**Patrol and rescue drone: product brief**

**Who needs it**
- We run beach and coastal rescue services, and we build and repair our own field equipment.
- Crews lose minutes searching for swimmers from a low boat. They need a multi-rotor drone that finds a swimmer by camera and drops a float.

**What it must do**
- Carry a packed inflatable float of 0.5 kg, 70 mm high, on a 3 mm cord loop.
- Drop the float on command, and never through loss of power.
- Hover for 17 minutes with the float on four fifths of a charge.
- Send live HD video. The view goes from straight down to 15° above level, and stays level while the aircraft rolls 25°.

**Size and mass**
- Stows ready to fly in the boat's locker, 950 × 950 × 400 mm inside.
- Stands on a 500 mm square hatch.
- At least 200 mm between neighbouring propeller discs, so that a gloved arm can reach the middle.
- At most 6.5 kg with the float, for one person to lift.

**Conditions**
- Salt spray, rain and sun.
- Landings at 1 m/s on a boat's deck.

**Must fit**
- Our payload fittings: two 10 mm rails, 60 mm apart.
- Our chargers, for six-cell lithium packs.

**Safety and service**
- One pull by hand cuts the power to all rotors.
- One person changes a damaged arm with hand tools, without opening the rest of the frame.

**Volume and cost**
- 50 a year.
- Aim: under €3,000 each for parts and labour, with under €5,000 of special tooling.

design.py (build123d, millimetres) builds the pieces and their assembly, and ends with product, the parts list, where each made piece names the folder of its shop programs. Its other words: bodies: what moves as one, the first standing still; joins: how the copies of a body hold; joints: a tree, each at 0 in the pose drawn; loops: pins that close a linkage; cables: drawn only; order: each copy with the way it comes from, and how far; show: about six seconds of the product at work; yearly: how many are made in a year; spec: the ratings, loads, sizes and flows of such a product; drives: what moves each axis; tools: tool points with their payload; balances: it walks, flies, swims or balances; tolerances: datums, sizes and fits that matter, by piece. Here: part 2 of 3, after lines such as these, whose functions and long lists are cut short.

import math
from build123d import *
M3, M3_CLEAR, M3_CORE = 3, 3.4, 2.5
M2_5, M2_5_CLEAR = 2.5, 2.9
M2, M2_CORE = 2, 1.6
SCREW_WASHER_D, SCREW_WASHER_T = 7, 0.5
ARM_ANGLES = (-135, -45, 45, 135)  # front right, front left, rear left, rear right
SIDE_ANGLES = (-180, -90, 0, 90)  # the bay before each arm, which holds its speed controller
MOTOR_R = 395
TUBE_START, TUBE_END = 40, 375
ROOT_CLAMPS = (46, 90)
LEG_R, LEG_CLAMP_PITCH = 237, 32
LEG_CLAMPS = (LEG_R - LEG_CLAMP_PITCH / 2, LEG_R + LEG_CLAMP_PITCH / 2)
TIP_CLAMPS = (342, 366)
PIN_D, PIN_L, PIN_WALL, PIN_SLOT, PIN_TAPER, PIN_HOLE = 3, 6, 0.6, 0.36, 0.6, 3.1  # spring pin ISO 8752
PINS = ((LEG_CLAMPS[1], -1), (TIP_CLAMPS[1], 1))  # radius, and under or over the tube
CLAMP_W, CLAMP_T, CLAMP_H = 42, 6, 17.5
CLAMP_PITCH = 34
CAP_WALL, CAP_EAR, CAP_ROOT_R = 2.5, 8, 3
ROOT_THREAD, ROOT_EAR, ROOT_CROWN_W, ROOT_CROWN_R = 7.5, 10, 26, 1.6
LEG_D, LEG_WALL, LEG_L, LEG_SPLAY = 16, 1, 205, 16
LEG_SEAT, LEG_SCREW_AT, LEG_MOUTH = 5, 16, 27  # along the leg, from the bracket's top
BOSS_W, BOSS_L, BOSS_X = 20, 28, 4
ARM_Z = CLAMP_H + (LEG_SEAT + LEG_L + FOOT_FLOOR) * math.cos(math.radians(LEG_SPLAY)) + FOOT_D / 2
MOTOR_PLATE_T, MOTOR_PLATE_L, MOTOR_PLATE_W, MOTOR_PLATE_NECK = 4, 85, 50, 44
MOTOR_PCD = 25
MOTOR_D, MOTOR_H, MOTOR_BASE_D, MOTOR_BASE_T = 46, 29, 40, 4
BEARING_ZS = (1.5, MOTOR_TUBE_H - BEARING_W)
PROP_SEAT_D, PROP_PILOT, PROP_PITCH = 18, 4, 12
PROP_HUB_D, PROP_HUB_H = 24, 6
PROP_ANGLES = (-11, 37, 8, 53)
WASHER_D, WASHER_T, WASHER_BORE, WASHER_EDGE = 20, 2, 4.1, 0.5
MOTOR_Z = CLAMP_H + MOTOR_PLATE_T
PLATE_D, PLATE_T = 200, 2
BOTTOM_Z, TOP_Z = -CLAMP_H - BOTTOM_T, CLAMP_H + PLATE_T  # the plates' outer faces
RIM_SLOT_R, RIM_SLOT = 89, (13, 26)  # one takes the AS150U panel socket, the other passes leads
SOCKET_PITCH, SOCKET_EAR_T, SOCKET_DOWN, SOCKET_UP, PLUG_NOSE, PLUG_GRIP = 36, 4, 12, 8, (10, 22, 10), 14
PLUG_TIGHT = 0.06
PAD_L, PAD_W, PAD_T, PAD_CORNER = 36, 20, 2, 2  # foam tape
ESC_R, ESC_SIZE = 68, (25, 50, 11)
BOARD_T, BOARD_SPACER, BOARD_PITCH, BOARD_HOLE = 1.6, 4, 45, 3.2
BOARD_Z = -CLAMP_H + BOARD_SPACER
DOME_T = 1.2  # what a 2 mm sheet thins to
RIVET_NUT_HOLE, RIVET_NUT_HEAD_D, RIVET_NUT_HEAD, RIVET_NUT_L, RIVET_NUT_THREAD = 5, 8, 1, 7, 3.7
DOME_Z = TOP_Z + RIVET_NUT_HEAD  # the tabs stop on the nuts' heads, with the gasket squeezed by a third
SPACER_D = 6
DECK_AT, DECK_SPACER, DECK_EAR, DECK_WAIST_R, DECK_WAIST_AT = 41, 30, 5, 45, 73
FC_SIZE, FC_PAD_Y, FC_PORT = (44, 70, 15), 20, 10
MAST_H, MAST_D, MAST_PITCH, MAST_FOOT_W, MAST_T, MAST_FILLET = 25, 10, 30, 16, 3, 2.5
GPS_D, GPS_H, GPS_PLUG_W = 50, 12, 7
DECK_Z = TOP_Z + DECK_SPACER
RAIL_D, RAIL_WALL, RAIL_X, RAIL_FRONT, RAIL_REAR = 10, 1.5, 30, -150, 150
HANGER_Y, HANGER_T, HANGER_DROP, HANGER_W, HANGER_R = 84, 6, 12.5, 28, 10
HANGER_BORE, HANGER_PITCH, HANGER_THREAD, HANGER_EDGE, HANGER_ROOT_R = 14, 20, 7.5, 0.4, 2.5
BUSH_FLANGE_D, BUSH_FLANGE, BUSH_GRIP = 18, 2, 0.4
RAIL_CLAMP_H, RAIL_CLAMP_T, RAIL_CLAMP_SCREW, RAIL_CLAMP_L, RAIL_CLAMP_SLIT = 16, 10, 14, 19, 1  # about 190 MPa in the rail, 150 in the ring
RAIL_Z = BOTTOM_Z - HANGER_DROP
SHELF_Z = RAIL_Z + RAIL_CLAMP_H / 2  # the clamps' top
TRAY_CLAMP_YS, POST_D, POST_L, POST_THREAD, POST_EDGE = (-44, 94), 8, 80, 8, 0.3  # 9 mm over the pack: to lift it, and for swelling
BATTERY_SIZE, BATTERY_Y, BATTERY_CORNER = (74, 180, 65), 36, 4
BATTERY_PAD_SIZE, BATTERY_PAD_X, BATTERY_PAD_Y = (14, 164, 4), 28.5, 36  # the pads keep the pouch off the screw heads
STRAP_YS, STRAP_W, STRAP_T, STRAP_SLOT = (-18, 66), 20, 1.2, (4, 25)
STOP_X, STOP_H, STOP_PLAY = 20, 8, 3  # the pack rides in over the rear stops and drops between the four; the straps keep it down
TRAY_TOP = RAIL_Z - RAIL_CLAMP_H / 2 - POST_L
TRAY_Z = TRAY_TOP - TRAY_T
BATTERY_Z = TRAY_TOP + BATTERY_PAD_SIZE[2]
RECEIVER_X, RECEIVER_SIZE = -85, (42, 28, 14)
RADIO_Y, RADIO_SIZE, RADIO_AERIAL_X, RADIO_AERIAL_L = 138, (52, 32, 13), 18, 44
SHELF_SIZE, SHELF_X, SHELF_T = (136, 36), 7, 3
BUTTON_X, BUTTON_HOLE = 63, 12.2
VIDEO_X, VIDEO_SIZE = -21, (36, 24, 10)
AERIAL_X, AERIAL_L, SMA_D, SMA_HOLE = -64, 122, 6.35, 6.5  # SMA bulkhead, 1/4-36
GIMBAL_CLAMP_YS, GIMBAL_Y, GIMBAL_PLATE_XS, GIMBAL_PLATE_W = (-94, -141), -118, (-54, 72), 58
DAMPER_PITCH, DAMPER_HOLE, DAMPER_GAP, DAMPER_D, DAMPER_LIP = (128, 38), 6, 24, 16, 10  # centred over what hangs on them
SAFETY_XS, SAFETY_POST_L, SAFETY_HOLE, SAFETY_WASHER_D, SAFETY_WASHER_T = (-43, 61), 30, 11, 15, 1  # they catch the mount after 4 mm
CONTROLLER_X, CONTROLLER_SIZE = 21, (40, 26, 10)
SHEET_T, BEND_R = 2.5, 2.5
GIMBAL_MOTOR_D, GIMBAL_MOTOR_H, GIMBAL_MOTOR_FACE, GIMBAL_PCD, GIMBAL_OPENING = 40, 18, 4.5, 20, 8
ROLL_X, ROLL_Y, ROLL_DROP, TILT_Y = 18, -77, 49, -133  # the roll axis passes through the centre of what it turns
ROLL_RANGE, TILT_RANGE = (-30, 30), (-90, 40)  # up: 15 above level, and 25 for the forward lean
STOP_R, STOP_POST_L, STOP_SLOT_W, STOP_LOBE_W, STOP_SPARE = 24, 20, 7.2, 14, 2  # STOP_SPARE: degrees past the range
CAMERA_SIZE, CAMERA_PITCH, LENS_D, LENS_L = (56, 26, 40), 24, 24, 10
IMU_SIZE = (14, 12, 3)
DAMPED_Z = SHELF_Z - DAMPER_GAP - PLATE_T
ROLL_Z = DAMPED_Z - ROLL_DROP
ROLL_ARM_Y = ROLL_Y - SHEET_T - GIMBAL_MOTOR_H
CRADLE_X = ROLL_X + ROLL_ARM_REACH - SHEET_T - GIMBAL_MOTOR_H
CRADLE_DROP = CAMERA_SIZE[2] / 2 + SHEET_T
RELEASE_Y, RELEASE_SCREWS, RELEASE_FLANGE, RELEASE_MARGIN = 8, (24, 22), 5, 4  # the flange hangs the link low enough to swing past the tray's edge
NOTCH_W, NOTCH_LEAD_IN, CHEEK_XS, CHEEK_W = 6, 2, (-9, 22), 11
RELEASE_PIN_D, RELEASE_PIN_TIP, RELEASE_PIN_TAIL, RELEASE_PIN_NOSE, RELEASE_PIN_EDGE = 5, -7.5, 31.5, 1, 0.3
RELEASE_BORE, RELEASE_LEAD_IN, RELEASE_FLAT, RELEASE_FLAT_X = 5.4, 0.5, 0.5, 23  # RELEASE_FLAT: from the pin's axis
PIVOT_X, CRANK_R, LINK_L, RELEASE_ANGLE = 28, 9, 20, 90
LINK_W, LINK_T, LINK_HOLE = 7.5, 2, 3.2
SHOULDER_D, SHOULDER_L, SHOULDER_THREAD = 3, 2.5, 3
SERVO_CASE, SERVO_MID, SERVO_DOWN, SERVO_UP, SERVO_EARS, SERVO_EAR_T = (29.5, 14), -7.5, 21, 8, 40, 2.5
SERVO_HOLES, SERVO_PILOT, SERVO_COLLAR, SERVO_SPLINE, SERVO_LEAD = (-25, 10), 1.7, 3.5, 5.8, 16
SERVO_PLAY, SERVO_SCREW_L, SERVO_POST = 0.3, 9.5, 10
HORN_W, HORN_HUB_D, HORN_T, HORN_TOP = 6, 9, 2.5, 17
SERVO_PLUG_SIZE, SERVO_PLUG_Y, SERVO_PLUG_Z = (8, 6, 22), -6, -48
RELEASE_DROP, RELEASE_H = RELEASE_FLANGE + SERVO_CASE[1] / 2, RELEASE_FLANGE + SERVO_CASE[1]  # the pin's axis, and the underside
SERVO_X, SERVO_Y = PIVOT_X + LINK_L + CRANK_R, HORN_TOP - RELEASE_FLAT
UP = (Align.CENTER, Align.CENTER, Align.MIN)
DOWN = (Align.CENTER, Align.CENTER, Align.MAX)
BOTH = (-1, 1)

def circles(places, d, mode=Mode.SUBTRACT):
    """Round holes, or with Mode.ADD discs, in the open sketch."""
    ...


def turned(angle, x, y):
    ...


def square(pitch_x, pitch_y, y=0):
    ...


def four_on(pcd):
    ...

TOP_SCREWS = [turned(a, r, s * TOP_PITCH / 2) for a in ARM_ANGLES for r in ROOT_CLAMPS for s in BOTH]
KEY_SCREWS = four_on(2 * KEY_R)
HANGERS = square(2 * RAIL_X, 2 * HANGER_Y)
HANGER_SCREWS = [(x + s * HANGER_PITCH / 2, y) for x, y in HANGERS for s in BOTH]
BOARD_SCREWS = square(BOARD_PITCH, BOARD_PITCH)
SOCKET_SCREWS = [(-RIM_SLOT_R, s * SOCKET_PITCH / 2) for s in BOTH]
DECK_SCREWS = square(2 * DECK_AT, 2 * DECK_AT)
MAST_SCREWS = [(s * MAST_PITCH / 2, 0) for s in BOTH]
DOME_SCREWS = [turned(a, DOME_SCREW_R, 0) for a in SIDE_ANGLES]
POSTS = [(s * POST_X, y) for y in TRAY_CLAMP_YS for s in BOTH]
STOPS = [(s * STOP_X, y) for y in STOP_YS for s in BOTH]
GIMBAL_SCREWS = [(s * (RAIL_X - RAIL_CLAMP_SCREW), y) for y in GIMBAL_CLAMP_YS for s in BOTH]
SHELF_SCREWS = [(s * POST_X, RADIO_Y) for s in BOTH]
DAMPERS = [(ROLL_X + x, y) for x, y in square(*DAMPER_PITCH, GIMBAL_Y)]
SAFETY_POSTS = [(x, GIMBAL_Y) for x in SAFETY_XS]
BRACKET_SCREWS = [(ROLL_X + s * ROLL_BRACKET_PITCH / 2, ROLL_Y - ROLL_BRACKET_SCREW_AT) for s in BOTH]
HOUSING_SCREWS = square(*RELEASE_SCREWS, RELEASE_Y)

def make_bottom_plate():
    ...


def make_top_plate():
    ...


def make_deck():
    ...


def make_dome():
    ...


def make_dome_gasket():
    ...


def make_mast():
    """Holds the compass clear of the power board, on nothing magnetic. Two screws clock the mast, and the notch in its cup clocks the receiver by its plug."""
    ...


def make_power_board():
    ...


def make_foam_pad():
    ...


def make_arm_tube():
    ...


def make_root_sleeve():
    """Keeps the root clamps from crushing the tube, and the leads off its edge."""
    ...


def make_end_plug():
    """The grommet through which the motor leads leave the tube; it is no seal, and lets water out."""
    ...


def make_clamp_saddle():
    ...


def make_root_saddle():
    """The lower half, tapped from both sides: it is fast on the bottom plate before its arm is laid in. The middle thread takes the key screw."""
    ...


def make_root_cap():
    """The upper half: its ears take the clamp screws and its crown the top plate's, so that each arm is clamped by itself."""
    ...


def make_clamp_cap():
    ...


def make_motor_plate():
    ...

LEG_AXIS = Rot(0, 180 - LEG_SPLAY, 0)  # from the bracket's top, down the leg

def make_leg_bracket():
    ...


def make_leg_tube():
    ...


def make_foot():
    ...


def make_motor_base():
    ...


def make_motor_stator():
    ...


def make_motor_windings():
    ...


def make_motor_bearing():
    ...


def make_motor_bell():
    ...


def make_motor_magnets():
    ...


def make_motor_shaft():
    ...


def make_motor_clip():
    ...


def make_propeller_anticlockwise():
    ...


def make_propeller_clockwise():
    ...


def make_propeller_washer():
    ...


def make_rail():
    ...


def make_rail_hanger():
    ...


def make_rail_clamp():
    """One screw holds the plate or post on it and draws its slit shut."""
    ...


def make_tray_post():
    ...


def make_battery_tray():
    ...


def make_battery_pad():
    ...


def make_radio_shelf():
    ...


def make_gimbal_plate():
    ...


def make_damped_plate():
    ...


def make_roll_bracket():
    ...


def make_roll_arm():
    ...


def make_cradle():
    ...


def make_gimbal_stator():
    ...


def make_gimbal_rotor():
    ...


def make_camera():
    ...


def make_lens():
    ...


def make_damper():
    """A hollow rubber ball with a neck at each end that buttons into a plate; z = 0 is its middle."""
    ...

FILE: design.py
# Float release


def make_release_housing():
    """The float's loop is pushed up the notch until it meets the flange, and the pin passes under it. The servo lies between two posts, its lead free behind them."""
    post_w = (SERVO_EARS - SERVO_CASE[0]) / 2 + 2
    with BuildPart() as housing:
        with BuildSketch() as flange:
            Rectangle(RELEASE_SCREWS[0] + 2 * RELEASE_MARGIN, RELEASE_SCREWS[1] + 2 * RELEASE_MARGIN)
            with Locations((0, -CHEEK_W / 2)):
                Rectangle(SERVO_X + SERVO_HOLES[0], SERVO_Y + SERVO_POST + CHEEK_W / 2, align=(Align.MIN, Align.MIN))
            with Locations((0, SERVO_Y - SERVO_UP)):
                Rectangle(SERVO_X + SERVO_MID + SERVO_CASE[0] / 2 + SERVO_PLAY + post_w, SERVO_UP + SERVO_POST, align=(Align.MIN, Align.MIN))
            fillet(flange.vertices(), 1.5)
            circles(square(*RELEASE_SCREWS), M3_CLEAR)
        extrude(amount=-RELEASE_FLANGE)
        with BuildSketch(Plane.XZ) as cheeks:
            with Locations((CHEEK_XS[0], -RELEASE_FLANGE)):
                Rectangle(CHEEK_XS[1] - CHEEK_XS[0], RELEASE_H - RELEASE_FLANGE, align=(Align.MIN, Align.MAX))
            Rectangle(NOTCH_W, 2 * RELEASE_H, mode=Mode.SUBTRACT)
            chamfer(cheeks.vertices().group_by(Axis.Y)[0], NOTCH_LEAD_IN)
        extrude(amount=CHEEK_W / 2, both=True)
        for x, way in ((CHEEK_XS[0], -1), (-NOTCH_W / 2, 1), (NOTCH_W / 2, -1)):
            with Locations(Plane((x, 0, -RELEASE_DROP), z_dir=(way, 0, 0))):
                Cone(RELEASE_BORE / 2, RELEASE_BORE / 2 + RELEASE_LEAD_IN, RELEASE_LEAD_IN, align=DOWN, mode=Mode.SUBTRACT)
        with Locations((0, 0, -RELEASE_DROP)):
            Cylinder(RELEASE_BORE / 2, 2 * CHEEK_XS[1], rotation=(0, 90, 0), mode=Mode.SUBTRACT)
        with Locations(*[(SERVO_X + SERVO_MID + s * (SERVO_CASE[0] / 2 + SERVO_PLAY + post_w / 2), SERVO_Y + SERVO_POST / 2, 0) for s in BOTH]):
            Box(post_w, SERVO_POST, RELEASE_H, align=DOWN)
        with Locations(*[Plane((SERVO_X + x, SERVO_Y, -RELEASE_DROP), z_dir=(0, -1, 0)) for x in SERVO_HOLES]):
            Hole(SERVO_PILOT / 2, SERVO_POST)
    return housing.part


def make_release_pin():
    """Along x, the notch's middle at 0; the flat for the link faces +z."""
    with BuildPart() as pin:
        with BuildSketch(Plane.YZ.offset(RELEASE_PIN_TIP)):
            Circle(RELEASE_PIN_D / 2)
        extrude(amount=RELEASE_PIN_TAIL - RELEASE_PIN_TIP)
        chamfer(pin.edges().sort_by(Axis.X)[0], RELEASE_PIN_NOSE)
        chamfer(pin.edges().sort_by(Axis.X)[-1], RELEASE_PIN_EDGE)
        with Locations((RELEASE_FLAT_X, 0, RELEASE_FLAT)):
            Box(RELEASE_PIN_TAIL, RELEASE_PIN_D, RELEASE_PIN_D, align=(Align.MIN, Align.CENTER, Align.MIN), mode=Mode.SUBTRACT)
        with Locations((PIVOT_X, 0)):
            Hole(M2 / 2)
    return pin.part


def make_release_link():
    with BuildPart() as link:
        with BuildSketch():
            SlotCenterToCenter(LINK_L, LINK_W)
            circles([(s * LINK_L / 2, 0) for s in BOTH], LINK_HOLE)
        extrude(amount=LINK_T)
    return link.part


def make_servo_case():
    with BuildPart() as case:
        with Locations((SERVO_MID, 0, -SERVO_DOWN)):
            Box(*SERVO_CASE, SERVO_DOWN + SERVO_UP, align=UP)
        fillet(case.edges().filter_by(Axis.Z), 0.6)
        with BuildSketch():
            with Locations((SERVO_MID, 0)):
                RectangleRounded(SERVO_EARS, SERVO_CASE[1], 1)
            circles([(x, 0) for x in SERVO_HOLES], 2.3)
        extrude(amount=SERVO_EAR_T)
        with Locations((0, 0, SERVO_UP)):
            Cylinder(6.5, SERVO_COLLAR, align=UP)
            with Locations((-8, 0)):
                Cylinder(3.5, SERVO_COLLAR, align=UP)
        with Locations((0, 0, SERVO_UP + SERVO_COLLAR)):
            Hole(SERVO_SPLINE / 2 + 0.05, SERVO_COLLAR)
    return case.part


def make_servo_output():
    with BuildPart() as output:
        with Locations((0, 0, HORN_TOP)):
            Cylinder(SERVO_SPLINE / 2, HORN_TOP - SERVO_UP - 0.1, align=DOWN)
            Cylinder(HORN_HUB_D / 2, HORN_TOP - SERVO_UP - SERVO_COLLAR - 0.1, align=DOWN)
            Cylinder(2.3, 1.2, align=UP)  # the horn's screw
        with BuildSketch(Plane.XY.offset(HORN_TOP)):
            with Locations((-CRANK_R / 2, 0)):
                SlotCenterToCenter(CRANK_R, HORN_W)
            circles([(-CRANK_R, 0)], M2)
        extrude(amount=-HORN_T)
    return output.part


def make_servo_plug():
    """Plug and socket, mated."""
    with BuildPart() as plug:
        Box(*SERVO_PLUG_SIZE)
        fillet(plug.edges().filter_by(Axis.Z), 2)
        with Locations((SERVO_PLUG_SIZE[0] / 2, 0, 0)):
            Box(3, 2, SERVO_PLUG_SIZE[2] / 2)  # key and latch
    return plug.part


# Bought electrics


def cased(size, ports=()):
    """In the open part: a case that stands on z = 0, with a keyed plug at each port (x, y, the way it faces)."""
    with BuildSketch(mode=Mode.PRIVATE) as outline:
        RectangleRounded(*size[:2], 3)
    box = extrude(outline.sketch, amount=size[2], mode=Mode.PRIVATE)
    add(box.chamfer(1, None, box.edges().group_by(Axis.Z)[-1]))
    for x, y, angle in ports:
        with Locations(Location((x, y, size[2] / 2), angle)):
            Box(4, 7, 4)
            with Locations((0, 0, 2)):
                Box(4, 2, 1.4)


def make_speed_controller():
    with BuildPart() as esc:
        cased(ESC_SIZE)
        with Locations((0, 4, ESC_SIZE[2])), GridLocations(4, 0, 5, 1):
            Box(2, 32, 3, mode=Mode.SUBTRACT)  # fins of the heat spreader
    return esc.part


def make_flight_controller():
    with BuildPart() as controller:
        cased(FC_SIZE, [(*turned(a, FC_SIZE[k % 2] / 2, s * FC_PORT), a) for k, a in enumerate(SIDE_ANGLES) for s in (-1, 0, 1)])
    return controller.part


def make_satellite_receiver():
    with BuildPart() as gps:
        Cylinder(GPS_D / 2, GPS_H, align=UP)
        fillet(gps.edges().sort_by(Axis.Z)[-1], 5)
        with Locations((GPS_D / 2, 0, 3)):
            Box(4, GPS_PLUG_W, 4)
    return gps.part


def make_control_receiver():
    with BuildPart() as receiver:
        cased(RECEIVER_SIZE, [(10, RECEIVER_SIZE[1] / 2, 90)])
        with Locations(Plane((-14, 10, RECEIVER_SIZE[2] / 2), z_dir=(-1, 1.3, 0))):
            Cone(4, 2, 34, align=UP)  # stub aerial
    return receiver.part


def make_telemetry_radio():
    with BuildPart() as radio:
        cased(RADIO_SIZE, [(0, RADIO_SIZE[1] / 2, 90)])
        with Locations(*[(s * RADIO_AERIAL_X, 9, RADIO_SIZE[2]) for s in BOTH]):
            Cylinder(4.5, 10, align=UP)
            Cone(4, 3, RADIO_AERIAL_L, align=UP)
        fillet(radio.edges().group_by(Axis.Z)[-1], 2)
    return radio.part


def make_video_transmitter():
    with BuildPart() as transmitter:
        cased(VIDEO_SIZE, [(0, s * VIDEO_SIZE[1] / 2, s * 90) for s in BOTH] + [(-VIDEO_SIZE[0] / 2, 0, 180)])
        with Locations((0, 0, VIDEO_SIZE[2])), GridLocations(4, 0, 7, 1):
            Box(2, 16, 3, mode=Mode.SUBTRACT)
    return transmitter.part


def make_gimbal_controller():
    with BuildPart() as controller:
        cased(CONTROLLER_SIZE, [(i * 8, j * CONTROLLER_SIZE[1] / 2, j * 90) for i in BOTH for j in BOTH] + [(CONTROLLER_SIZE[0] / 2, 0, 0)])
    return controller.part


def make_inertial_sensor():
    with BuildPart() as sensor:
        Box(*IMU_SIZE, align=DOWN)
        fillet(sensor.edges().filter_by(Axis.Z), 1)
    return sensor.part


def make_video_aerial():
    with BuildPart() as aerial:
        Cylinder(4.5, 14, align=DOWN)
        Cone(2.5, 3.5, AERIAL_L, align=DOWN)
        fillet(aerial.edges().sort_by(Axis.Z)[0], 2)
        Cylinder(SMA_D / 2, 11, align=UP)
    return aerial.part


def make_arming_button():
    with BuildPart() as button:
        Cylinder(7, 1.5, align=UP)
        chamfer(button.edges().sort_by(Axis.Z)[-1], 0.8)
        Cylinder(4.5, 1.8, align=UP)
        Cylinder(6, 12, align=DOWN)
        Cylinder(5, 18, align=DOWN)
        with Locations((0, 0, -18)), GridLocations(5, 0, 2, 1):
            Box(0.5, 2.2, 5, align=DOWN)
    return button.part


def make_battery_socket():
    with BuildPart() as socket:
        with BuildSketch(Plane.XY.offset(-SOCKET_DOWN)):
            RectangleRounded(RIM_SLOT[0] - 0.4, RIM_SLOT[1] - 0.4, 2)
        extrude(amount=SOCKET_DOWN + SOCKET_UP)
        with BuildSketch():
            SlotCenterToCenter(SOCKET_PITCH, RIM_SLOT[0], rotation=90)
            circles([(0, y) for _, y in SOCKET_SCREWS], M3)
        extrude(amount=SOCKET_EAR_T)
        with BuildSketch(Plane.XY.offset(-SOCKET_DOWN)) as pocket:
            Rectangle(*PLUG_NOSE[:2])
            chamfer(pocket.vertices().group_by(Axis.Y)[0], 2.5)  # keyed by the minus end
        extrude(amount=PLUG_NOSE[2], mode=Mode.SUBTRACT)
    return socket.part


def make_battery_plug():
    with BuildPart() as plug:
        with BuildSketch():
            RectangleRounded(RIM_SLOT[0], RIM_SLOT[1], 2)
        extrude(amount=-PLUG_GRIP)
        with BuildSketch() as nose:
            Rectangle(PLUG_NOSE[0] + PLUG_TIGHT, PLUG_NOSE[1] + PLUG_TIGHT)
            chamfer(nose.vertices().group_by(Axis.Y)[0], 2.5)
        extrude(amount=PLUG_NOSE[2])
    return plug.part


def make_balance_plug():
    with BuildPart() as plug:
        Box(10, 20, 5, align=(Align.MIN, Align.CENTER, Align.CENTER))
        with Locations((6, 0, 2.5)), GridLocations(0, 14, 1, 2):
            Box(8, 1.2, 1.6)
    return plug.part


def make_battery():
    with BuildPart() as battery:
        Box(*BATTERY_SIZE, align=UP)
        fillet(battery.edges().filter_by(Axis.Y), BATTERY_CORNER)
        chamfer(battery.faces().filter_by(Axis.Y).edges(), 1)
    return battery.part


def make_strap():
    """Round battery and tray, from the tray's underside."""
    height = BATTERY_Z + BATTERY_SIZE[2] - TRAY_Z
    with BuildPart() as strap:
        for grow, mode in ((STRAP_T, Mode.ADD), (0, Mode.SUBTRACT)):
            with BuildSketch(Plane.XZ) as loop:
                with Locations((0, height / 2)):
                    Rectangle(BATTERY_SIZE[0] + 2 * grow, height + 2 * grow)
                fillet(loop.vertices().group_by(Axis.Y)[-1], BATTERY_CORNER + grow)
            extrude(amount=STRAP_W / 2, both=True, mode=mode)
        with Locations((BATTERY_SIZE[0] / 2 + STRAP_T, 0, height * 0.6)):
            Box(STRAP_T, STRAP_W, height / 2, align=(Align.MIN, Align.CENTER, Align.CENTER))  # the hook-and-loop lap
    return strap.part


# Standard parts


def make_rail_bush():
    """Its flange lies between the hanger and the next rail clamp, so that the rails can't slide."""
    with BuildPart() as bush:
        with Locations((0, 0, HANGER_T / 2)):
            Cylinder(BUSH_FLANGE_D / 2, BUSH_FLANGE, align=UP)
        Cylinder((HANGER_BORE + BUSH_GRIP) / 2, HANGER_T)
        chamfer(bush.edges().sort_by(Axis.Z)[0], 0.5)
        Hole((RAIL_D - BUSH_GRIP) / 2)
    return bush.part


def cap_screw(d, length):
    """ISO 4762."""
    head, key = {3: (5.5, 2.5)}[d]
    with BuildPart() as screw:
        Cylinder(head / 2, d, align=UP)
        chamfer(screw.edges().sort_by(Axis.Z)[-1], d / 12)
        Cylinder(d / 2, length, align=DOWN)
        with BuildSketch(Plane.XY.offset(d)):
            RegularPolygon(key / 2, 6, major_radius=False)
        extrude(amount=-d / 2, mode=Mode.SUBTRACT)
    return screw.part


def washer_screw(length):
    """An ISO 4762 M3 screw with a captive washer, whose underside is z = 0."""
    plain = cap_screw(M3, length)
    with BuildPart() as screw:
        Cylinder(SCREW_WASHER_D / 2, SCREW_WASHER_T, align=UP)
        with Locations((0, 0, SCREW_WASHER_T)):
            add(plain)
    return screw.part


def make_link_screw():
    """Its shoulder seats on z = 0."""
    with BuildPart() as screw:
        Cylinder(M2 / 2, SHOULDER_THREAD, align=DOWN)
        Cylinder(SHOULDER_D / 2, SHOULDER_L, align=UP)
        with Locations((0, 0, SHOULDER_L)):
            Cylinder(2.5, 2, align=UP)
        chamfer(screw.edges().sort_by(Axis.Z)[-1], 0.2)
        with BuildSketch(Plane.XY.offset(SHOULDER_L + 2)):
            RegularPolygon(1, 6, major_radius=False)
        extrude(amount=-1.2, mode=Mode.SUBTRACT)
    return screw.part


def button_screw(d, length):
    """ISO 7380."""
    head, high, key = {2.5: (4.7, 1.4, 1.5), 3: (5.7, 1.65, 2)}[d]
    with BuildPart() as screw:
        Cylinder(head / 2, high, align=UP)
        fillet(screw.edges().sort_by(Axis.Z)[-1], 0.85 * high)
        Cylinder(d / 2, length, align=DOWN)
        with BuildSketch(Plane.XY.offset(high)):
            RegularPolygon(key / 2, 6, major_radius=False)
        extrude(amount=-0.6 * high, mode=Mode.SUBTRACT)
    return screw.part


def make_servo_screw():
    with BuildPart() as screw:
        Cylinder(2.1, 1.8, align=UP)
        fillet(screw.edges().sort_by(Axis.Z)[-1], 0.8)
        Cylinder(1.1, SERVO_SCREW_L, align=DOWN)
        chamfer(screw.edges().sort_by(Axis.Z)[0], 0.9)
    return screw.part


def plain_nut(bore, flats, high):
    with BuildPart() as nut:
        with BuildSketch():
            RegularPolygon(flats / 2, 6, major_radius=False)
            Circle(bore / 2, mode=Mode.SUBTRACT)
        extrude(amount=high)
    return nut.part


def make_lock_nut():
    """ISO 10511 M3."""
    with BuildPart() as nut:
        with BuildSketch():
            RegularPolygon(5.5 / 2, 6, major_radius=False)
        extrude(amount=2.4)
        Cylinder(2.6, 4, align=UP)
        chamfer(nut.edges().sort_by(Axis.Z)[-1], 0.4)
        Hole(M3 / 2)
    return nut.part


def make_dome_nut():
    """A blind rivet nut at its set length; the collar that folds out behind the plate is left off"""
    with BuildPart() as nut:
        Cylinder(RIVET_NUT_HEAD_D / 2, RIVET_NUT_HEAD, align=UP)
        Cylinder(RIVET_NUT_HOLE / 2, RIVET_NUT_L, align=DOWN)
        chamfer(nut.edges().sort_by(Axis.Z)[0], 0.4)
        Hole(M3 / 2)
        with Locations((0, 0, RIVET_NUT_THREAD - RIVET_NUT_L)):
            Cylinder(3.7 / 2, RIVET_NUT_L, align=UP, mode=Mode.SUBTRACT)
    return nut.part


def make_safety_washer():
    with BuildPart() as washer:
        Cylinder(SAFETY_WASHER_D / 2, SAFETY_WASHER_T, align=UP)
        Hole(3.2 / 2)
    return washer.part


def spacer(bore, length):
    with BuildPart() as sleeve:
        Cylinder(SPACER_D / 2, length, align=UP)
        chamfer(sleeve.edges().filter_by(GeomType.CIRCLE), 0.2)
        Hole(bore / 2)
    return sleeve.part


def make_spring_pin():
    """As it sits, closed up from 3.4 by its drilled hole."""
    with BuildPart() as pin:
        Cylinder(PIN_D / 2, PIN_L, align=UP)
        chamfer(pin.edges().filter_by(GeomType.CIRCLE), PIN_TAPER, PIN_WALL / 2)
        Hole(PIN_D / 2 - PIN_WALL)
        Box(PIN_SLOT, PIN_D, PIN_L, align=(Align.CENTER, Align.MAX, Align.MIN), mode=Mode.SUBTRACT)
    return pin.part


# Places
HUB = Pos(0, 0, ARM_Z)
FLIP = Rot(180, 0, 0)
ARMS = [HUB * Rot(0, 0, a) for a in ARM_ANGLES]
SIDES = [HUB * Rot(0, 0, a) for a in SIDE_ANGLES]
BRACKETS = [arm * Pos(LEG_R, 0, -CLAMP_H) for arm in ARMS]
LEGS = [bracket * LEG_AXIS for bracket in BRACKETS]
MOTORS = [arm * Pos(MOTOR_R, 0, MOTOR_Z) for arm in ARMS]
ROTORS = [motor * Rot(0, 0, p - a) for motor, a, p in zip(MOTORS, ARM_ANGLES, PROP_ANGLES)]
ROLL_BRACKET = HUB * Plane((ROLL_X, ROLL_Y, ROLL_Z), x_dir=(0, 0, 1), z_dir=(0, -1, 0)).location
ROLL_ARM = HUB * Plane((ROLL_X, ROLL_ARM_Y, ROLL_Z), x_dir=(1, 0, 0), z_dir=(0, -1, 0)).location
CRADLE = HUB * Plane((CRADLE_X, TILT_Y, ROLL_Z), x_dir=(0, 0, -1), z_dir=(-1, 0, 0)).location
GIMBAL_MOTORS = [place * Pos(0, 0, -GIMBAL_MOTOR_H) for place in (ROLL_ARM, CRADLE)]
CAMERA = HUB * Pos(0, TILT_Y, ROLL_Z)
RELEASE = HUB * Pos(0, RELEASE_Y, TRAY_Z)
FORWARD = Rot(90, 0, 0)
RELEASE_PIN = RELEASE * Pos(0, 0, -RELEASE_DROP) * FORWARD
SERVO = RELEASE * Pos(SERVO_X, SERVO_Y, -RELEASE_DROP) * FORWARD
PIVOTS = [RELEASE_PIN * Pos(x, 0, RELEASE_FLAT) for x in (PIVOT_X, PIVOT_X + LINK_L)]
GIMBAL_TOP, SHELF_TOP = SHELF_Z + PLATE_T, SHELF_Z + SHELF_T
STOP_POSTS = [motor * Pos(x, y, 0) for motor, (x, y) in zip(GIMBAL_MOTORS, ((0, STOP_R), (-STOP_R, 0)))]
MAST_TOP = DECK_Z + PLATE_T + MAST_H
BALANCE_PLUG_AT, BALANCE_PLUG_ANGLE = (-96, 72, -80), -140


def on_hub(places, z, turn=Pos()):
    return [HUB * Pos(x, y, z) * turn for x, y in places]


def on_arms(radii, z=0, sides=(0,), turn=Pos()):
    return [arm * Pos(r, s * CLAMP_PITCH / 2, z) * turn for arm in ARMS for r in radii for s in sides]


def on_rails(ys, lug):
    """A clamp on each rail at each y, its lug outward (1) or inward (-1)."""
    return [HUB * Pos(s * RAIL_X, y, RAIL_Z) * Rot(0, 0, 0 if s * lug > 0 else 180) for y in ys for s in BOTH]


if __name__ == "__main__":
    saddle, cap, tube, sleeve, end_plug = make_clamp_saddle(), make_clamp_cap(), make_arm_tube(), make_root_sleeve(), make_end_plug()
    motor_plate, bracket, leg, foot, washer = make_motor_plate(), make_leg_bracket(), make_leg_tube(), make_foot(), make_propeller_washer()
    base, stator, windings, bearing = make_motor_base(), make_motor_stator(), make_motor_windings(), make_motor_bearing()
    bell, magnets, shaft, clip = make_motor_bell(), make_motor_magnets(), make_motor_shaft(), make_motor_clip()
    clockwise, anticlockwise, esc, pad = make_propeller_clockwise(), make_propeller_anticlockwise(), make_speed_controller(), make_foam_pad()
    rail, hanger, bush, rail_clamp, post = make_rail(), make_rail_hanger(), make_rail_bush(), make_rail_clamp(), make_tray_post()
    battery_pad, strap, damper, gimbal_stator, gimbal_rotor = make_battery_pad(), make_strap(), make_damper(), make_gimbal_stator(), make_gimbal_rotor()
    nut, pin, servo_screw, small_screw, link_screw = make_lock_nut(), make_spring_pin(), make_servo_screw(), button_screw(M2_5, 6), make_link_screw()
    battery_stop, deck_spacer, board_spacer = spacer(M3, STOP_H), spacer(M3, DECK_SPACER), spacer(3.2, BOARD_SPACER)
    root_saddle, root_cap, stop_post, dome_nut = make_root_saddle(), make_root_cap(), spacer(M3, STOP_POST_L), make_dome_nut()
    safety_post, safety_washer = spacer(M3, SAFETY_POST_L), make_safety_washer()
    m3 = {length: cap_screw(M3, length) for length in (16, 25, 30)}
    wide = {length: washer_screw(length) for length in (8, 10, 35)}
    low = {length: button_screw(M3, length) for length in (6, 8, 10, 12, 14, 22, 25)}
    assembly = Compound(children=[
        HUB * Pos(0, 0, BOTTOM_Z) * make_bottom_plate(),  # Bottom plate-1
        HUB * Pos(0, 0, CLAMP_H) * make_top_plate(),  # Top plate-1
        *[arm * tube for arm in ARMS],  # Arm tube
        *[p * sleeve for p in on_arms([TUBE_START], turn=Rot(0, -90, 0))],  # Root sleeve
        *[p * end_plug for p in on_arms([TUBE_END], turn=Rot(0, 90, 0))],  # End plug
        *[p * saddle for p in on_arms(LEG_CLAMPS, turn=FLIP) + on_arms(TIP_CLAMPS)],  # Clamp saddle
        *[p * root_saddle for p in on_arms(ROOT_CLAMPS, turn=FLIP)],  # Root saddle
        *[p * root_cap for p in on_arms(ROOT_CLAMPS)],  # Root cap
        *[p * cap for p in on_arms(LEG_CLAMPS) + on_arms(TIP_CLAMPS, turn=FLIP)],  # Clamp cap
        *[p * pin for r, side in PINS for p in on_arms([r], side * (CLAMP_H - PIN_L / 2) - PIN_L / 2)],  # Spring pin
        *[p * wide[10] for p in on_arms(ROOT_CLAMPS, BOTTOM_Z, BOTH, FLIP)],  # Bottom screw
        *[p * wide[10] for p in on_hub(KEY_SCREWS, BOTTOM_Z, FLIP)],  # Key screw
        *[p * m3[16] for p in on_arms(ROOT_CLAMPS, ROOT_EAR, BOTH)],  # Root screw
        *[p * wide[8] for p in on_hub(TOP_SCREWS, TOP_Z)],  # Top screw
        *[p * m3[30] for p in on_arms(LEG_CLAMPS, CAP_EAR, BOTH)],  # Leg clamp screw
        *[p * wide[35] for p in on_arms(TIP_CLAMPS, MOTOR_Z, BOTH)],  # Tip screw
        *[p * nut for p in on_arms(TIP_CLAMPS, -CAP_EAR, BOTH, FLIP)],  # Tip nut
        *[p * bracket for p in BRACKETS],  # Leg bracket
        *[p * Pos(0, 0, LEG_SEAT) * leg for p in LEGS],  # Leg tube
        *[p * Pos(0, 0, LEG_SEAT + LEG_L) * foot for p in LEGS],  # Foot
        *[p * Pos(0, BOSS_W / 2, LEG_SCREW_AT) * Rot(-90, 0, 0) * m3[25] for p in LEGS],  # Leg screw
        *[p * Pos(0, -BOSS_W / 2, LEG_SCREW_AT) * Rot(90, 0, 0) * nut for p in LEGS],  # Leg nut
        *[p * motor_plate for p in on_arms([MOTOR_R], CLAMP_H)],  # Motor plate
        *[p * Pos(x, y, -MOTOR_PLATE_T) * FLIP * wide[8] for p in MOTORS for x, y in four_on(MOTOR_PCD)],  # Motor screw
        *[p * base for p in MOTORS],  # Motor base
        *[p * stator for p in MOTORS],  # Motor stator
        *[p * windings for p in MOTORS],  # Motor windings
        *[p * Pos(0, 0, z) * bearing for p in MOTORS for z in BEARING_ZS],  # Motor bearing
        *[p * bell for p in ROTORS],  # Motor bell
        *[p * magnets for p in ROTORS],  # Motor magnets
        *[p * shaft for p in ROTORS],  # Motor shaft
        *[p * clip for p in ROTORS],  # Motor clip
        *[p * Pos(0, 0, MOTOR_H) * clockwise for p in ROTORS[0::2]],  # Propeller clockwise
        *[p * Pos(0, 0, MOTOR_H) * anticlockwise for p in ROTORS[1::2]],  # Propeller anticlockwise
        *[p * Pos(0, 0, MOTOR_H + PROP_HUB_H) * washer for p in ROTORS],  # Propeller washer
        *[p * Pos(s * PROP_PITCH / 2, 0, MOTOR_H + PROP_HUB_H + WASHER_T) * low[12] for p in ROTORS for s in BOTH],  # Propeller screw
        HUB * Pos(0, 0, BOARD_Z) * make_power_board(),  # Power board-1
        *[p * board_spacer for p in on_hub(BOARD_SCREWS, -CLAMP_H)],  # Board spacer
        *[p * low[14] for p in on_hub(BOARD_SCREWS, BOTTOM_Z, FLIP)],  # Board screw
        *[p * nut for p in on_hub(BOARD_SCREWS, BOARD_Z + BOARD_T)],  # Board nut
        HUB * Pos(-RIM_SLOT_R, 0, -CLAMP_H) * make_battery_socket(),  # Battery socket-1
        *[p * low[8] for p in on_hub(SOCKET_SCREWS, BOTTOM_Z, FLIP)],  # Socket screw
        *[p * Pos(ESC_R, 0, -CLAMP_H) * Rot(0, 0, 90) * pad for p in SIDES],  # Foam pad
        *[p * Pos(ESC_R, 0, PAD_T - CLAMP_H) * esc for p in SIDES],  # Speed controller
        *[p * pad for p in on_hub([(0, s * FC_PAD_Y) for s in BOTH], TOP_Z)],  # Foam pad
        HUB * Pos(0, 0, TOP_Z + PAD_T) * make_flight_controller(),  # Flight controller-1
        *[p * deck_spacer for p in on_hub(DECK_SCREWS, TOP_Z)],  # Deck spacer
        *[p * dome_nut for p in on_hub(DOME_SCREWS, TOP_Z)],  # Dome nut
        *[p * battery_stop for p in on_hub(STOPS, TRAY_TOP)],  # Battery stop
        *[p * low[6] for p in on_hub(DECK_SCREWS, CLAMP_H, FLIP)],  # Spacer screw
        *[p * low[10] for p in on_hub(STOPS, TRAY_Z, FLIP)],  # Battery stop screw
        HUB * Pos(0, 0, DECK_Z) * make_deck(),  # Deck-1
        *[p * low[8] for p in on_hub(DECK_SCREWS, DECK_Z + PLATE_T)],  # Deck screw
        HUB * Pos(0, 0, DECK_Z + PLATE_T) * make_mast(),  # Mast-1
        *[p * low[10] for p in on_hub(MAST_SCREWS, DECK_Z, FLIP)],  # Mast screw
        *[p * nut for p in on_hub(MAST_SCREWS, DECK_Z + PLATE_T + MAST_T)],  # Mast nut
        HUB * Pos(0, 0, MAST_TOP) * pad,  # Foam pad-7
        HUB * Pos(0, 0, MAST_TOP + PAD_T) * make_satellite_receiver(),  # Satellite receiver-1
        HUB * Pos(0, 0, TOP_Z) * make_dome_gasket(),  # Dome gasket-1
        HUB * Pos(0, 0, DOME_Z) * make_dome(),  # Dome-1
        *[p * low[10] for p in on_hub(DOME_SCREWS, DOME_Z + DOME_T)],  # Dome screw
        *[p * rail for p in on_hub([(s * RAIL_X, 0) for s in BOTH], RAIL_Z)],  # Rail
        *[p * hanger for p in on_hub(HANGERS, RAIL_Z)],  # Rail hanger
        *[p * bush for p in on_hub(HANGERS[:2], RAIL_Z, Rot(90, 0, 0)) + on_hub(HANGERS[2:], RAIL_Z, Rot(-90, 0, 0))],  # Rail bush
        *[p * wide[10] for p in on_hub(HANGER_SCREWS, -CLAMP_H)],  # Hanger screw
        *[p * rail_clamp for p in on_rails(TRAY_CLAMP_YS, 1) + on_rails(GIMBAL_CLAMP_YS, -1) + on_rails([RADIO_Y], 1)],  # Rail clamp
        *[p * low[22] for p in on_hub(POSTS, SHELF_Z)],  # Post screw
        *[p * low[25] for p in on_hub(GIMBAL_SCREWS, GIMBAL_TOP) + on_hub(SHELF_SCREWS, SHELF_TOP)],  # Rail screw
        *[p * nut for p in on_hub(GIMBAL_SCREWS + SHELF_SCREWS, SHELF_Z - RAIL_CLAMP_H, FLIP)],  # Rail nut
        *[p * post for p in on_hub(POSTS, TRAY_TOP)],  # Tray post
        HUB * Pos(0, 0, TRAY_Z) * make_battery_tray(),  # Battery tray-1
        *[p * wide[10] for p in on_hub(POSTS, TRAY_Z, FLIP)],  # Tray screw
        *[p * battery_pad for p in on_hub([(s * BATTERY_PAD_X, BATTERY_PAD_Y) for s in BOTH], TRAY_TOP)],  # Battery pad
        HUB * Pos(0, BATTERY_Y, BATTERY_Z) * make_battery(),  # Battery-1
        *[p * strap for p in on_hub([(0, y) for y in STRAP_YS], TRAY_Z)],  # Strap
        HUB * Pos(-RIM_SLOT_R, 0, -CLAMP_H - SOCKET_DOWN) * make_battery_plug(),  # Battery plug-1
        HUB * Location(BALANCE_PLUG_AT, BALANCE_PLUG_ANGLE) * make_balance_plug(),  # Balance plug-1
        HUB * Pos(RECEIVER_X, 0, TRAY_TOP) * pad,  # Foam pad-8
        HUB * Pos(RECEIVER_X, 0, TRAY_TOP + PAD_T) * make_control_receiver(),  # Control receiver-1
        HUB * Pos(0, 0, SHELF_Z) * make_radio_shelf(),  # Radio shelf-1
        *[p * pad for p in on_hub([(0, RADIO_Y)], SHELF_TOP) + on_hub([(VIDEO_X, GIMBAL_Y), (CONTROLLER_X, GIMBAL_Y)], GIMBAL_TOP)],  # Foam pad
        HUB * Pos(0, RADIO_Y, SHELF_TOP + PAD_T) * make_telemetry_radio(),  # Telemetry radio-1
        HUB * Pos(BUTTON_X, RADIO_Y, SHELF_TOP) * make_arming_button(),  # Arming button-1
        HUB * Pos(BUTTON_X, RADIO_Y, SHELF_Z) * FLIP * plain_nut(12, 14, 3),  # Button nut-1
        HUB * Pos(0, 0, SHELF_Z) * make_gimbal_plate(),  # Gimbal plate-1
        HUB * Pos(VIDEO_X, GIMBAL_Y, GIMBAL_TOP + PAD_T) * make_video_transmitter(),  # Video transmitter-1
        HUB * Pos(CONTROLLER_X, GIMBAL_Y, GIMBAL_TOP + PAD_T) * make_gimbal_controller(),  # Gimbal controller-1
        HUB * Pos(AERIAL_X, GIMBAL_Y, SHELF_Z) * make_video_aerial(),  # Video aerial-1
        HUB * Pos(AERIAL_X, GIMBAL_Y, GIMBAL_TOP) * plain_nut(SMA_D, 8, 2),  # Aerial nut-1
        *[p * damper for p in on_hub(DAMPERS, SHELF_Z - DAMPER_GAP / 2)],  # Damper
        HUB * Pos(0, 0, DAMPED_Z) * make_damped_plate(),  # Damped plate-1
        *[p * safety_post for p in on_hub(SAFETY_POSTS, SHELF_Z - SAFETY_POST_L)],  # Safety post
        *[p * safety_washer for p in on_hub(SAFETY_POSTS, SHELF_Z - SAFETY_POST_L, FLIP)],  # Safety washer
        *[p * low[8] for p in on_hub(SAFETY_POSTS, GIMBAL_TOP) + on_hub(SAFETY_POSTS, SHELF_Z - SAFETY_POST_L - SAFETY_WASHER_T, FLIP)],  # Safety screw
        ROLL_BRACKET * make_roll_bracket(),  # Roll bracket-1
        *[p * low[10] for p in on_hub(BRACKET_SCREWS, DAMPED_Z + PLATE_T)],  # Bracket screw
        *[p * nut for p in on_hub(BRACKET_SCREWS, DAMPED_Z - SHEET_T, FLIP)],  # Bracket nut
        ROLL_ARM * make_roll_arm(),  # Roll arm-1
        CRADLE * make_cradle(),  # Cradle-1
        *[p * gimbal_stator for p in GIMBAL_MOTORS],  # Gimbal stator
        *[p * gimbal_rotor for p in GIMBAL_MOTORS],  # Gimbal rotor

        *[p * Pos(x, y, -SHEET_T) * FLIP * small_screw for p in GIMBAL_MOTORS for x, y in four_on(GIMBAL_PCD)],  # Stator screw
        *[p * Pos(x, y, GIMBAL_MOTOR_H + SHEET_T) * small_screw for p in GIMBAL_MOTORS for x, y in four_on(GIMBAL_PCD)],  # Rotor screw
        *[p * stop_post for p in STOP_POSTS],  # Stop post
        *[p * Pos(0, 0, -SHEET_T) * FLIP * low[6] for p in STOP_POSTS],  # Stop screw
        CAMERA * make_camera(),  # Camera-1
        CAMERA * make_lens(),  # Lens-1
        *[CAMERA * Pos(s * CAMERA_PITCH / 2, 0, -CRADLE_DROP) * FLIP * low[6] for s in BOTH],  # Camera screw
        CAMERA * Pos(0, 0, -CRADLE_DROP) * make_inertial_sensor(),  # Inertial sensor-1
        RELEASE * make_release_housing(),  # Release housing-1
        *[p * low[14] for p in on_hub(HOUSING_SCREWS, TRAY_TOP)],  # Housing screw
        *[p * nut for p in on_hub(HOUSING_SCREWS, TRAY_Z - RELEASE_FLANGE, FLIP)],  # Housing nut
        SERVO * make_servo_case(),  # Servo case-1
        SERVO * make_servo_output(),  # Servo output-1
        *[SERVO * Pos(x, 0, SERVO_EAR_T) * servo_screw for x in SERVO_HOLES],  # Servo screw
        RELEASE_PIN * make_release_pin(),  # Release pin-1
        PIVOTS[0] * Pos(LINK_L / 2, 0, (SHOULDER_L - LINK_T) / 2) * make_release_link(),  # Release link-1
        *[p * link_screw for p in PIVOTS],  # Link screw
        HUB * Pos(RIM_SLOT_R, SERVO_PLUG_Y, SERVO_PLUG_Z) * make_servo_plug(),  # Servo plug-1
    ])


def made(name, material, finish, **more):
    return {name: {"folder": name.lower().replace(" ", "_"), "material": material, "finish": finish, **more}}


def bought(name, what, material, finish, grams, **more):
    return {name: {"bought": what, "material": material, "finish": finish, "grams": grams, **more}}


def standard(what, *names):
    return {name: {"bought": what, "material": "stainless steel 316", "finish": "stainless steel"} for name in names}


def tapped(d, pitch, places, start, end, male=False):
    return [{"male": male, "d": d, "pitch": pitch, "from": [x, y, start], "to": [x, y, end]} for x, y in places]


def with_washer(length, *names):
    thread = tapped(M3, 0.5, [(0, 0)], 0, SCREW_WASHER_T - length, male=True)
    what = f"socket cap screw M3 x {length} with captive washer, ISO 10644"
    return {name: {**standard(what, name)[name], "grams": round(0.55 + 0.045 * length, 1), "threads": thread} for name in names}


LAMINATE, ALUMINIUM, SHEET = "phenolic laminate", "aluminium 6061-T6", "aluminium 5052-H32"
STAINLESS, ACETAL = "stainless steel 316", "acetal (POM)"
BLACK, SATIN, BRIGHT = "black anodised", "#1b1c1e plastic", "plain aluminium"
MOTOR = "brushless outrunner motor 4012, 470 KV, six cells, 35 A for 30 s, 30 N at 22.2 V with a 14 x 5.5 propeller"
GIMBAL_MOTOR = "brushless gimbal motor 3506, 12 V, 0.1 N m"
SERVO_UNIT = "waterproof mini servo 25 g, type SW-0250MG, metal gears, 5 V, 0.34 N m, with one-armed aluminium horn"
CAMERA_UNIT = "HD video camera 1080p, 12 V 2.5 W"
BUTTON_UNIT = "sealed arming button for flight controllers, M12 barrel, momentary, 2 A"
AERIAL_UNIT = "whip aerial 5.8 GHz with SMA bulkhead"

pieces = {
    **made("Bottom plate", LAMINATE, SATIN), **made("Top plate", LAMINATE, SATIN), **made("Deck", LAMINATE, SATIN),
    **made("Motor plate", LAMINATE, SATIN), **made("Battery tray", LAMINATE, SATIN), **made("Radio shelf", LAMINATE, SATIN),
    **made("Gimbal plate", LAMINATE, SATIN), **made("Damped plate", LAMINATE, SATIN),
    **made("Arm tube", ALUMINIUM, BLACK), **made("Leg tube", ALUMINIUM, BLACK), **made("Rail", ALUMINIUM, BLACK),
    **made("Clamp saddle", ALUMINIUM, BRIGHT), **made("Root saddle", ALUMINIUM, BRIGHT), **made("Clamp cap", ALUMINIUM, BRIGHT),
    **made("Root cap", ALUMINIUM, BRIGHT), **made("Leg bracket", ALUMINIUM, BLACK),
    **made("Rail hanger", ALUMINIUM, BLACK), **made("Rail clamp", ALUMINIUM, BRIGHT), **made("Tray post", ALUMINIUM, BLACK),
    **made("Propeller washer", ALUMINIUM, BRIGHT),
    **made("Roll bracket", SHEET, BLACK), **made("Roll arm", SHEET, BLACK), **made("Cradle", SHEET, BLACK),
    **made("Root sleeve", "PA6", "black plastic"), **made("Mast", "PA12", "black plastic"),
    **made("End plug", "rubber EPDM", "black rubber"), **made("Foot", "rubber EPDM", "black rubber"),
    **made("Dome", "PC", "#74777d plastic"), **made("Power board", "FR4", "black plastic"),
    **made("Foam pad", "foam", "dark grey foam"), **made("Battery pad", "foam", "dark grey foam"), **made("Dome gasket", "foam", "dark grey foam"),
    **made("Release housing", "PA12", "black plastic"), **made("Release pin", STAINLESS, "stainless steel"), **made("Release link", ACETAL, "black plastic"),
    **bought("Motor base", MOTOR, "aluminium 7075", BLACK, 14, threads=tapped(M3, 0.5, four_on(MOTOR_PCD), 0, MOTOR_BASE_T)),
    **bought("Motor stator", MOTOR, "silicon steel", "blackened steel", 48),
    **bought("Motor windings", MOTOR, "copper", "copper", 31),
    **bought("Motor bearing", MOTOR, "stainless steel", "stainless steel", 1),
    **bought("Motor bell", MOTOR, "aluminium and steel", BLACK, 33, threads=tapped(M3, 0.5, [(s * PROP_PITCH / 2, 0) for s in BOTH], MOTOR_H, MOTOR_H - 5)),
    **bought("Motor magnets", MOTOR, "neodymium", "nickel", 16),
    **bought("Motor shaft", MOTOR, "stainless steel", "stainless steel", 3.8),
    **bought("Motor clip", MOTOR, "stainless steel", "stainless steel", 0.11),
    **bought("Propeller clockwise", "carbon propeller 14 x 5.5, clockwise", "carbon/epoxy", "#26282b plastic", 19),
    **bought("Propeller anticlockwise", "carbon propeller 14 x 5.5, anticlockwise", "carbon/epoxy", "#26282b plastic", 19),
    **bought("Speed controller", "brushless speed controller 40 A, 25.2 V, coated, with heat spreader", "aluminium and FR4", BLACK, 45),
    **bought("Flight controller", "flight controller with gyroscopes, accelerometers and barometer, 5 V 1.5 W", "ABS", "dark grey plastic", 33),
    **bought("Satellite receiver", "GPS receiver with compass, 5 V 0.3 W", "ABS", "white plastic", 26),
    **bought("Control receiver", "radio control receiver, 5 V 0.3 W", "ABS", "black plastic", 16),
    **bought("Telemetry radio", "telemetry radio 900 MHz with two stub aerials, 5 V 2 W", "ABS", "black plastic", 32),
    **bought("Video transmitter", "video transmitter 5.8 GHz, 12 V 3.5 W", "aluminium", "#4a4636 paint", 20),
    **bought("Video aerial", AERIAL_UNIT, "brass and TPE", "black plastic", 12, threads=tapped(SMA_D, 0.706, [(0, 0)], 0, 11, male=True)),
    **bought("Aerial nut", AERIAL_UNIT, "brass", "brass", 0.5, threads=tapped(SMA_D, 0.706, [(0, 0)], 0, 2)),
    **bought("Arming button", BUTTON_UNIT, "stainless steel 304", "stainless steel", 5.8, threads=tapped(12, 0.75, [(0, 0)], 0, -12, male=True)),
    **bought("Button nut", BUTTON_UNIT, "nickel brass", "nickel", 1.1, threads=tapped(12, 0.75, [(0, 0)], 0, 3)),
    **bought("Gimbal controller", "two-axis brushless gimbal controller, 12 V 1.5 A", "ABS", "#4a4636 plastic", 16),
    **bought("Inertial sensor", "inertial sensor module for the gimbal controller, potted, 3.3 V", "FR4", "black plastic", 1.5),
    **bought("Gimbal stator", GIMBAL_MOTOR, "aluminium, steel and copper", BLACK, 38, threads=tapped(M2_5, 0.45, four_on(GIMBAL_PCD), 0, GIMBAL_MOTOR_FACE)),
    **bought("Gimbal rotor", GIMBAL_MOTOR, "aluminium and steel", BLACK, 26, threads=tapped(M2_5, 0.45, four_on(GIMBAL_PCD), GIMBAL_MOTOR_H, GIMBAL_MOTOR_H - GIMBAL_MOTOR_FACE)),
    **bought("Camera", CAMERA_UNIT, "aluminium", "dark grey paint", 82, threads=tapped(M3, 0.5, [(s * CAMERA_PITCH / 2, 0) for s in BOTH], -CAMERA_SIZE[2] / 2, 5 - CAMERA_SIZE[2] / 2)),
    **bought("Lens", CAMERA_UNIT, "glass", "clear", 1),
    **bought("Damper", "gimbal damping ball 16 x 24 for 6 mm holes", "silicone rubber", "light grey rubber", 2),
    **bought("Rail bush", "flanged rubber bush 10 x 14 x 6 for payload rails", "rubber", "black rubber", 1),
    **bought("Servo case", SERVO_UNIT, "PA6, glass-filled", "black plastic", 23),
    **bought("Servo output", SERVO_UNIT, "aluminium", BRIGHT, 2, threads=tapped(M2, 0.4, [(-CRANK_R, 0)], HORN_TOP, HORN_TOP - HORN_T)),
    **bought("Servo plug", "sealed in-line plug and socket JST JWPF, 3 poles, keyed, 3 A", "PBT", "black plastic", 1.5),
    **bought("Link screw", "shoulder screw 3 x 2.5, M2 x 3, stainless", STAINLESS, "stainless steel", 0.5, threads=tapped(M2, 0.4, [(0, 0)], 0, -SHOULDER_THREAD, male=True)),
    **bought("Battery", "lithium polymer battery pack 6S, 22.2 V, 16 Ah, 15 C, soft pack with balance lead", "lithium polymer", "#24262a plastic", 1930),
    **bought("Battery socket", "AS150U panel socket with brass nuts, 70 A, 150 A for 10 s", "PA6", "#5e2018 plastic", 14, threads=tapped(M3, 0.5, [(0, y) for _, y in SOCKET_SCREWS], 0, SOCKET_EAR_T)),
    **bought("Battery plug", "AS150U anti-spark plug, 70 A, 150 A for 10 s", "PA6", "#5e2018 plastic", 12),
    **bought("Balance plug", "JST-XH plug, 7 poles", "PA6", "#5e2018 plastic", 1),
    **bought("Strap", "hook-and-loop battery strap 20 x 350", "nylon webbing", "#4d241e fabric", 7, flexible=True),
    **bought("Deck spacer", "aluminium round spacer M3 x 30, threaded, outside 6", "aluminium", BRIGHT, 1.82, threads=tapped(M3, 0.5, [(0, 0)], 0, DECK_SPACER)),
    **bought("Safety post", "aluminium round spacer M3 x 30, threaded, outside 6", "aluminium", BRIGHT, 1.82, threads=tapped(M3, 0.5, [(0, 0)], 0, SAFETY_POST_L)),
    **bought("Safety washer", "penny washer 3.2 x 15 x 1, stainless", STAINLESS, "stainless steel", 1.3),
    **bought("Dome nut", "blind rivet nut M3, flat head 8 x 1, sheet 0.5-2, aluminium", "aluminium", BRIGHT, 0.3, threads=tapped(M3, 0.5, [(0, 0)], RIVET_NUT_THREAD - RIVET_NUT_L, -RIVET_NUT_L)),
    **bought("Battery stop", "nylon round spacer M3 x 8, threaded, outside 6", "PA6", "black plastic", 0.2, threads=tapped(M3, 0.5, [(0, 0)], 0, STOP_H)),
    **bought("Stop post", "aluminium round spacer M3 x 20, threaded, outside 6", "aluminium", BRIGHT, 1.21, threads=tapped(M3, 0.5, [(0, 0)], 0, STOP_POST_L)),
    **bought("Spring pin", "slotted spring pin ISO 8752 3 x 6, stainless", "stainless spring steel 301", "stainless steel", 0.19, flexible=True),
    **bought("Board spacer", "round spacer M3 x 4, bore 3.2, outside 6, nylon", "PA6", "natural white nylon", 0.09),
    **bought("Dome screw", "button head screw M3 x 10 with nylon patch, DIN 267-28, stainless", STAINLESS, "stainless steel", 0.7, threads=tapped(M3, 0.5, [(0, 0)], 0, -10, male=True)),
    **with_washer(35, "Tip screw"), **with_washer(10, "Bottom screw", "Key screw", "Hanger screw", "Tray screw"), **with_washer(8, "Top screw", "Motor screw"),
    **standard("ISO4762 M3x30", "Leg clamp screw"), **standard("ISO4762 M3x25", "Leg screw"), **standard("ISO4762 M3x16", "Root screw"),
    **standard("ISO7380 M3x25", "Rail screw"), **standard("ISO7380 M3x22", "Post screw"), **standard("ISO7380 M3x14", "Board screw", "Housing screw"),
    **standard("ISO7380 M3x12", "Propeller screw"), **standard("ISO7380 M3x10", "Bracket screw", "Battery stop screw", "Mast screw"),
    **standard("ISO7380 M3x8", "Deck screw", "Safety screw", "Socket screw"),
    **standard("ISO7380 M3x6", "Spacer screw", "Stop screw", "Camera screw"),
    **standard("ISO7380 M2.5x6", "Stator screw", "Rotor screw"), **standard("TAPPING 2.2x9.5", "Servo screw"),
    **standard("ISO10511 M3", "Tip nut", "Leg nut", "Board nut", "Rail nut", "Bracket nut", "Housing nut", "Mast nut"),
}


def copies(name, count, first=1):
    return [f"{name}-{first + k}" for k in range(count)]


def share(name, k, count=1, skip=0):
    """The copies that belong to the k-th arm or motor."""
    return copies(name, count, skip + k * count + 1)


def world(x, y, z):
    return [x, y, z + ARM_Z]


ARM_NAMES = ("front right", "front left", "rear left", "rear right")
SPIN = (-1, 1, -1, 1)  # anticlockwise from above is positive
PROPELLERS = [f"Propeller {'anticlockwise' if SPIN[k] > 0 else 'clockwise'}-{k // 2 + 1}" for k in range(4)]
MOTOR_FIXED = [[*(f"Motor {part}-{k + 1}" for part in ("base", "stator", "windings")), *share("Motor bearing", k, 2)] for k in range(4)]
MOTOR_TURNING = [[f"Motor {part}-{k + 1}" for part in ("bell", "magnets", "shaft", "clip")] for k in range(4)]
LEG_SADDLES, TIP_SADDLES = ([share("Clamp saddle", k, 2, 8 * row) for k in range(4)] for row in range(2))
LEG_CAPS, TIP_CAPS = ([share("Clamp cap", k, 2, 8 * row) for k in range(4)] for row in range(2))

bodies = {
    "frame": ["Bottom plate-1"],
    **{f"{name} rotor": [*MOTOR_TURNING[k], PROPELLERS[k], *share("Propeller washer", k), *share("Propeller screw", k, 2)] for k, name in enumerate(ARM_NAMES)},
    "roll arm": ["Roll arm-1", "Gimbal rotor-1", "Gimbal stator-2", "Stop post-2", "Stop screw-2", *share("Rotor screw", 0, 4), *share("Stator screw", 1, 4)],
    "camera": ["Cradle-1", "Gimbal rotor-2", "Camera-1", "Lens-1", "Inertial sensor-1", *share("Rotor screw", 1, 4), *copies("Camera screw", 2)],
    "release crank": ["Servo output-1", "Link screw-2"],
    "release link": ["Release link-1"],
    "release pin": ["Release pin-1", "Link screw-1"],
}

joints = [
    *[{"name": name, "type": "hinge", "on": "frame", "moves": f"{name} rotor", "at": list(motor.position), "axis": [0, 0, 1]} for name, motor in zip(ARM_NAMES, MOTORS)],
    {"name": "roll", "type": "hinge", "on": "frame", "moves": "roll arm", "at": world(ROLL_X, ROLL_ARM_Y, ROLL_Z), "axis": [0, -1, 0], "range": list(ROLL_RANGE)},
    {"name": "tilt", "type": "hinge", "on": "roll arm", "moves": "camera", "at": world(CRADLE_X, TILT_Y, ROLL_Z), "axis": [-1, 0, 0], "range": list(TILT_RANGE)},
    {"name": "release", "type": "hinge", "on": "frame", "moves": "release crank", "at": list(SERVO.position), "axis": [0, 1, 0], "range": [0, RELEASE_ANGLE]},
    {"name": "crank pin", "type": "hinge", "on": "release crank", "moves": "release link", "at": list(PIVOTS[1].position), "axis": [0, 1, 0]},
    {"name": "pin", "type": "slide", "on": "frame", "moves": "release pin", "at": list(RELEASE_PIN.position), "axis": [1, 0, 0]},
]
loops = [{"between": ["release link", "release pin"], "at": list(PIVOTS[0].position), "axis": [0, 1, 0]}]

# Rotors: 470 rpm/V gives 0.0203 N m/A, so 0.36 N m at 18 A for good. With 0.16 ohm in winding, controller and leads, 22.2 V drives the propeller
#   at 7900 rpm, 0.68 N m, 33 A and 30 N: 2.2 times the weight with the float, and 2 times on a pack that has sagged to 21 V.
# Roll and tilt: direct drives, which follow the airframe's turns at up to 300 deg/s; the operator points the camera at about 60.
drives = [
    *[{"joint": name, "by": [MOTOR_FIXED[k][1], MOTOR_TURNING[k][0]], "rated": 0.36, "peak": 0.68, "speed": 7900 * 6} for k, name in enumerate(ARM_NAMES)],
    *[{"joint": name, "by": [f"Gimbal stator-{k}", f"Gimbal rotor-{k}"], "rated": 0.06, "peak": 0.1, "speed": 300} for k, name in ((1, "roll"), (2, "tilt"))],
    {"joint": "release", "by": ["Servo case-1", "Servo output-1"], "rated": 0.11, "peak": 0.34, "speed": 430},
]

TAPED = [  # each pad in turn: what it lies on, and what it holds
    *[("Bottom plate-1", esc) for esc in copies("Speed controller", 4)], *[("Top plate-1", "Flight controller-1")] * 2,
    ("Mast-1", "Satellite receiver-1"), ("Battery tray-1", "Control receiver-1"), ("Radio shelf-1", "Telemetry radio-1"),
    ("Gimbal plate-1", "Video transmitter-1"), ("Gimbal plate-1", "Gimbal controller-1")]

joins = [
    *[[f"Spring pin-{4 * row + k + 1}", saddles[k][1], "press"] for row, saddles in enumerate((LEG_SADDLES, TIP_SADDLES)) for k in range(4)],
    # A leg comes off with its bracket, by four screws; its bond lets go under a heat gun
    *[[f"{a}-{k}", f"{b}-{k}", how] for k in (1, 2, 3, 4) for a, b, how in (
        ("Root sleeve", "Arm tube", "glue"), ("End plug", "Arm tube", "press"), ("Leg tube", "Leg bracket", "glue"), ("Foot", "Leg tube", "press"), ("Rail bush", "Rail hanger", "press"))],
    *[[f"Rail bush-{k + 1}", f"Rail-{k % 2 + 1}", "press"] for k in range(4)],
    *[[f"Rail clamp-{k + 1}", f"Rail-{k % 2 + 1}", "clamp"] for k in range(10)],
    *[[f"Foam pad-{k + 1}", other, "glue"] for k, pair in enumerate(TAPED) for other in pair],
    *[[pad, "Battery tray-1", "glue"] for pad in copies("Battery pad", 2)],
    # Each strap is drawn tight round battery and tray and closed by hook and loop
    *[[strap, other, "tie"] for strap in copies("Strap", 2) for other in ("Battery-1", "Battery tray-1")],
    *[[damper, plate, "snap"] for damper in copies("Damper", 4) for plate in ("Gimbal plate-1", "Damped plate-1")],
    *[[nut, "Top plate-1", "crimp"] for nut in copies("Dome nut", 4)],
    ["Dome gasket-1", "Top plate-1", "glue"], ["Inertial sensor-1", "Cradle-1", "glue"],
    ["Battery plug-1", "Battery socket-1", "press"],  # it is pulled by hand, and holds by its two sprung contacts
]


# Cables

def lead(d, colour, *corners, body="frame"):
    """A lead through corners, each rounded to a little over three diameters."""
    points = [Vector(world(*c)) for c in corners]
    ways = [(b - a).normalized() for a, b in zip(points, points[1:])]
    through = [(points[0], ways[0])]
    for corner, before, after in zip(points[1:], ways, ways[1:]):
        reach = 3.2 * d * math.tan(math.radians(before.get_angle(after)) / 2)
        for point, way in ((corner - before * reach, before), (corner + after * reach, after)):
            if (point - through[-1][0]).dot(way) > 1:
                through.append((point, way))
    if (points[-1] - through[-1][0]).length < 1:
        through.pop()
    through.append((points[-1], ways[-1]))
    return {"d": d, "finish": f"{colour} rubber", "through": [[body, list(point), list(way)] for point, way in through]}


def loop(d, colour, *points):
    """A slack lead between moving bodies: body, place and heading of each point."""
    return {"d": d, "finish": f"{colour} rubber", "through": [[body, world(*at), list(way)] for body, at, way in points]}


def about(angle, *corners):
    return [(*turned(angle, x, y), z) for x, y, z in corners]


RED, DARK = "#7a2219", "black"
BOARD_TOP = BOARD_Z + BOARD_T
PLUG_TOP = BOARD_TOP + 5
ESC_Z, ESC_END = PAD_T - CLAMP_H + ESC_SIZE[2] / 2, ESC_SIZE[1] / 2
FC_Z, FC_X, FC_Y = TOP_Z + PAD_T + FC_SIZE[2] / 2, FC_SIZE[0] / 2 + 2, FC_SIZE[1] / 2 + 2
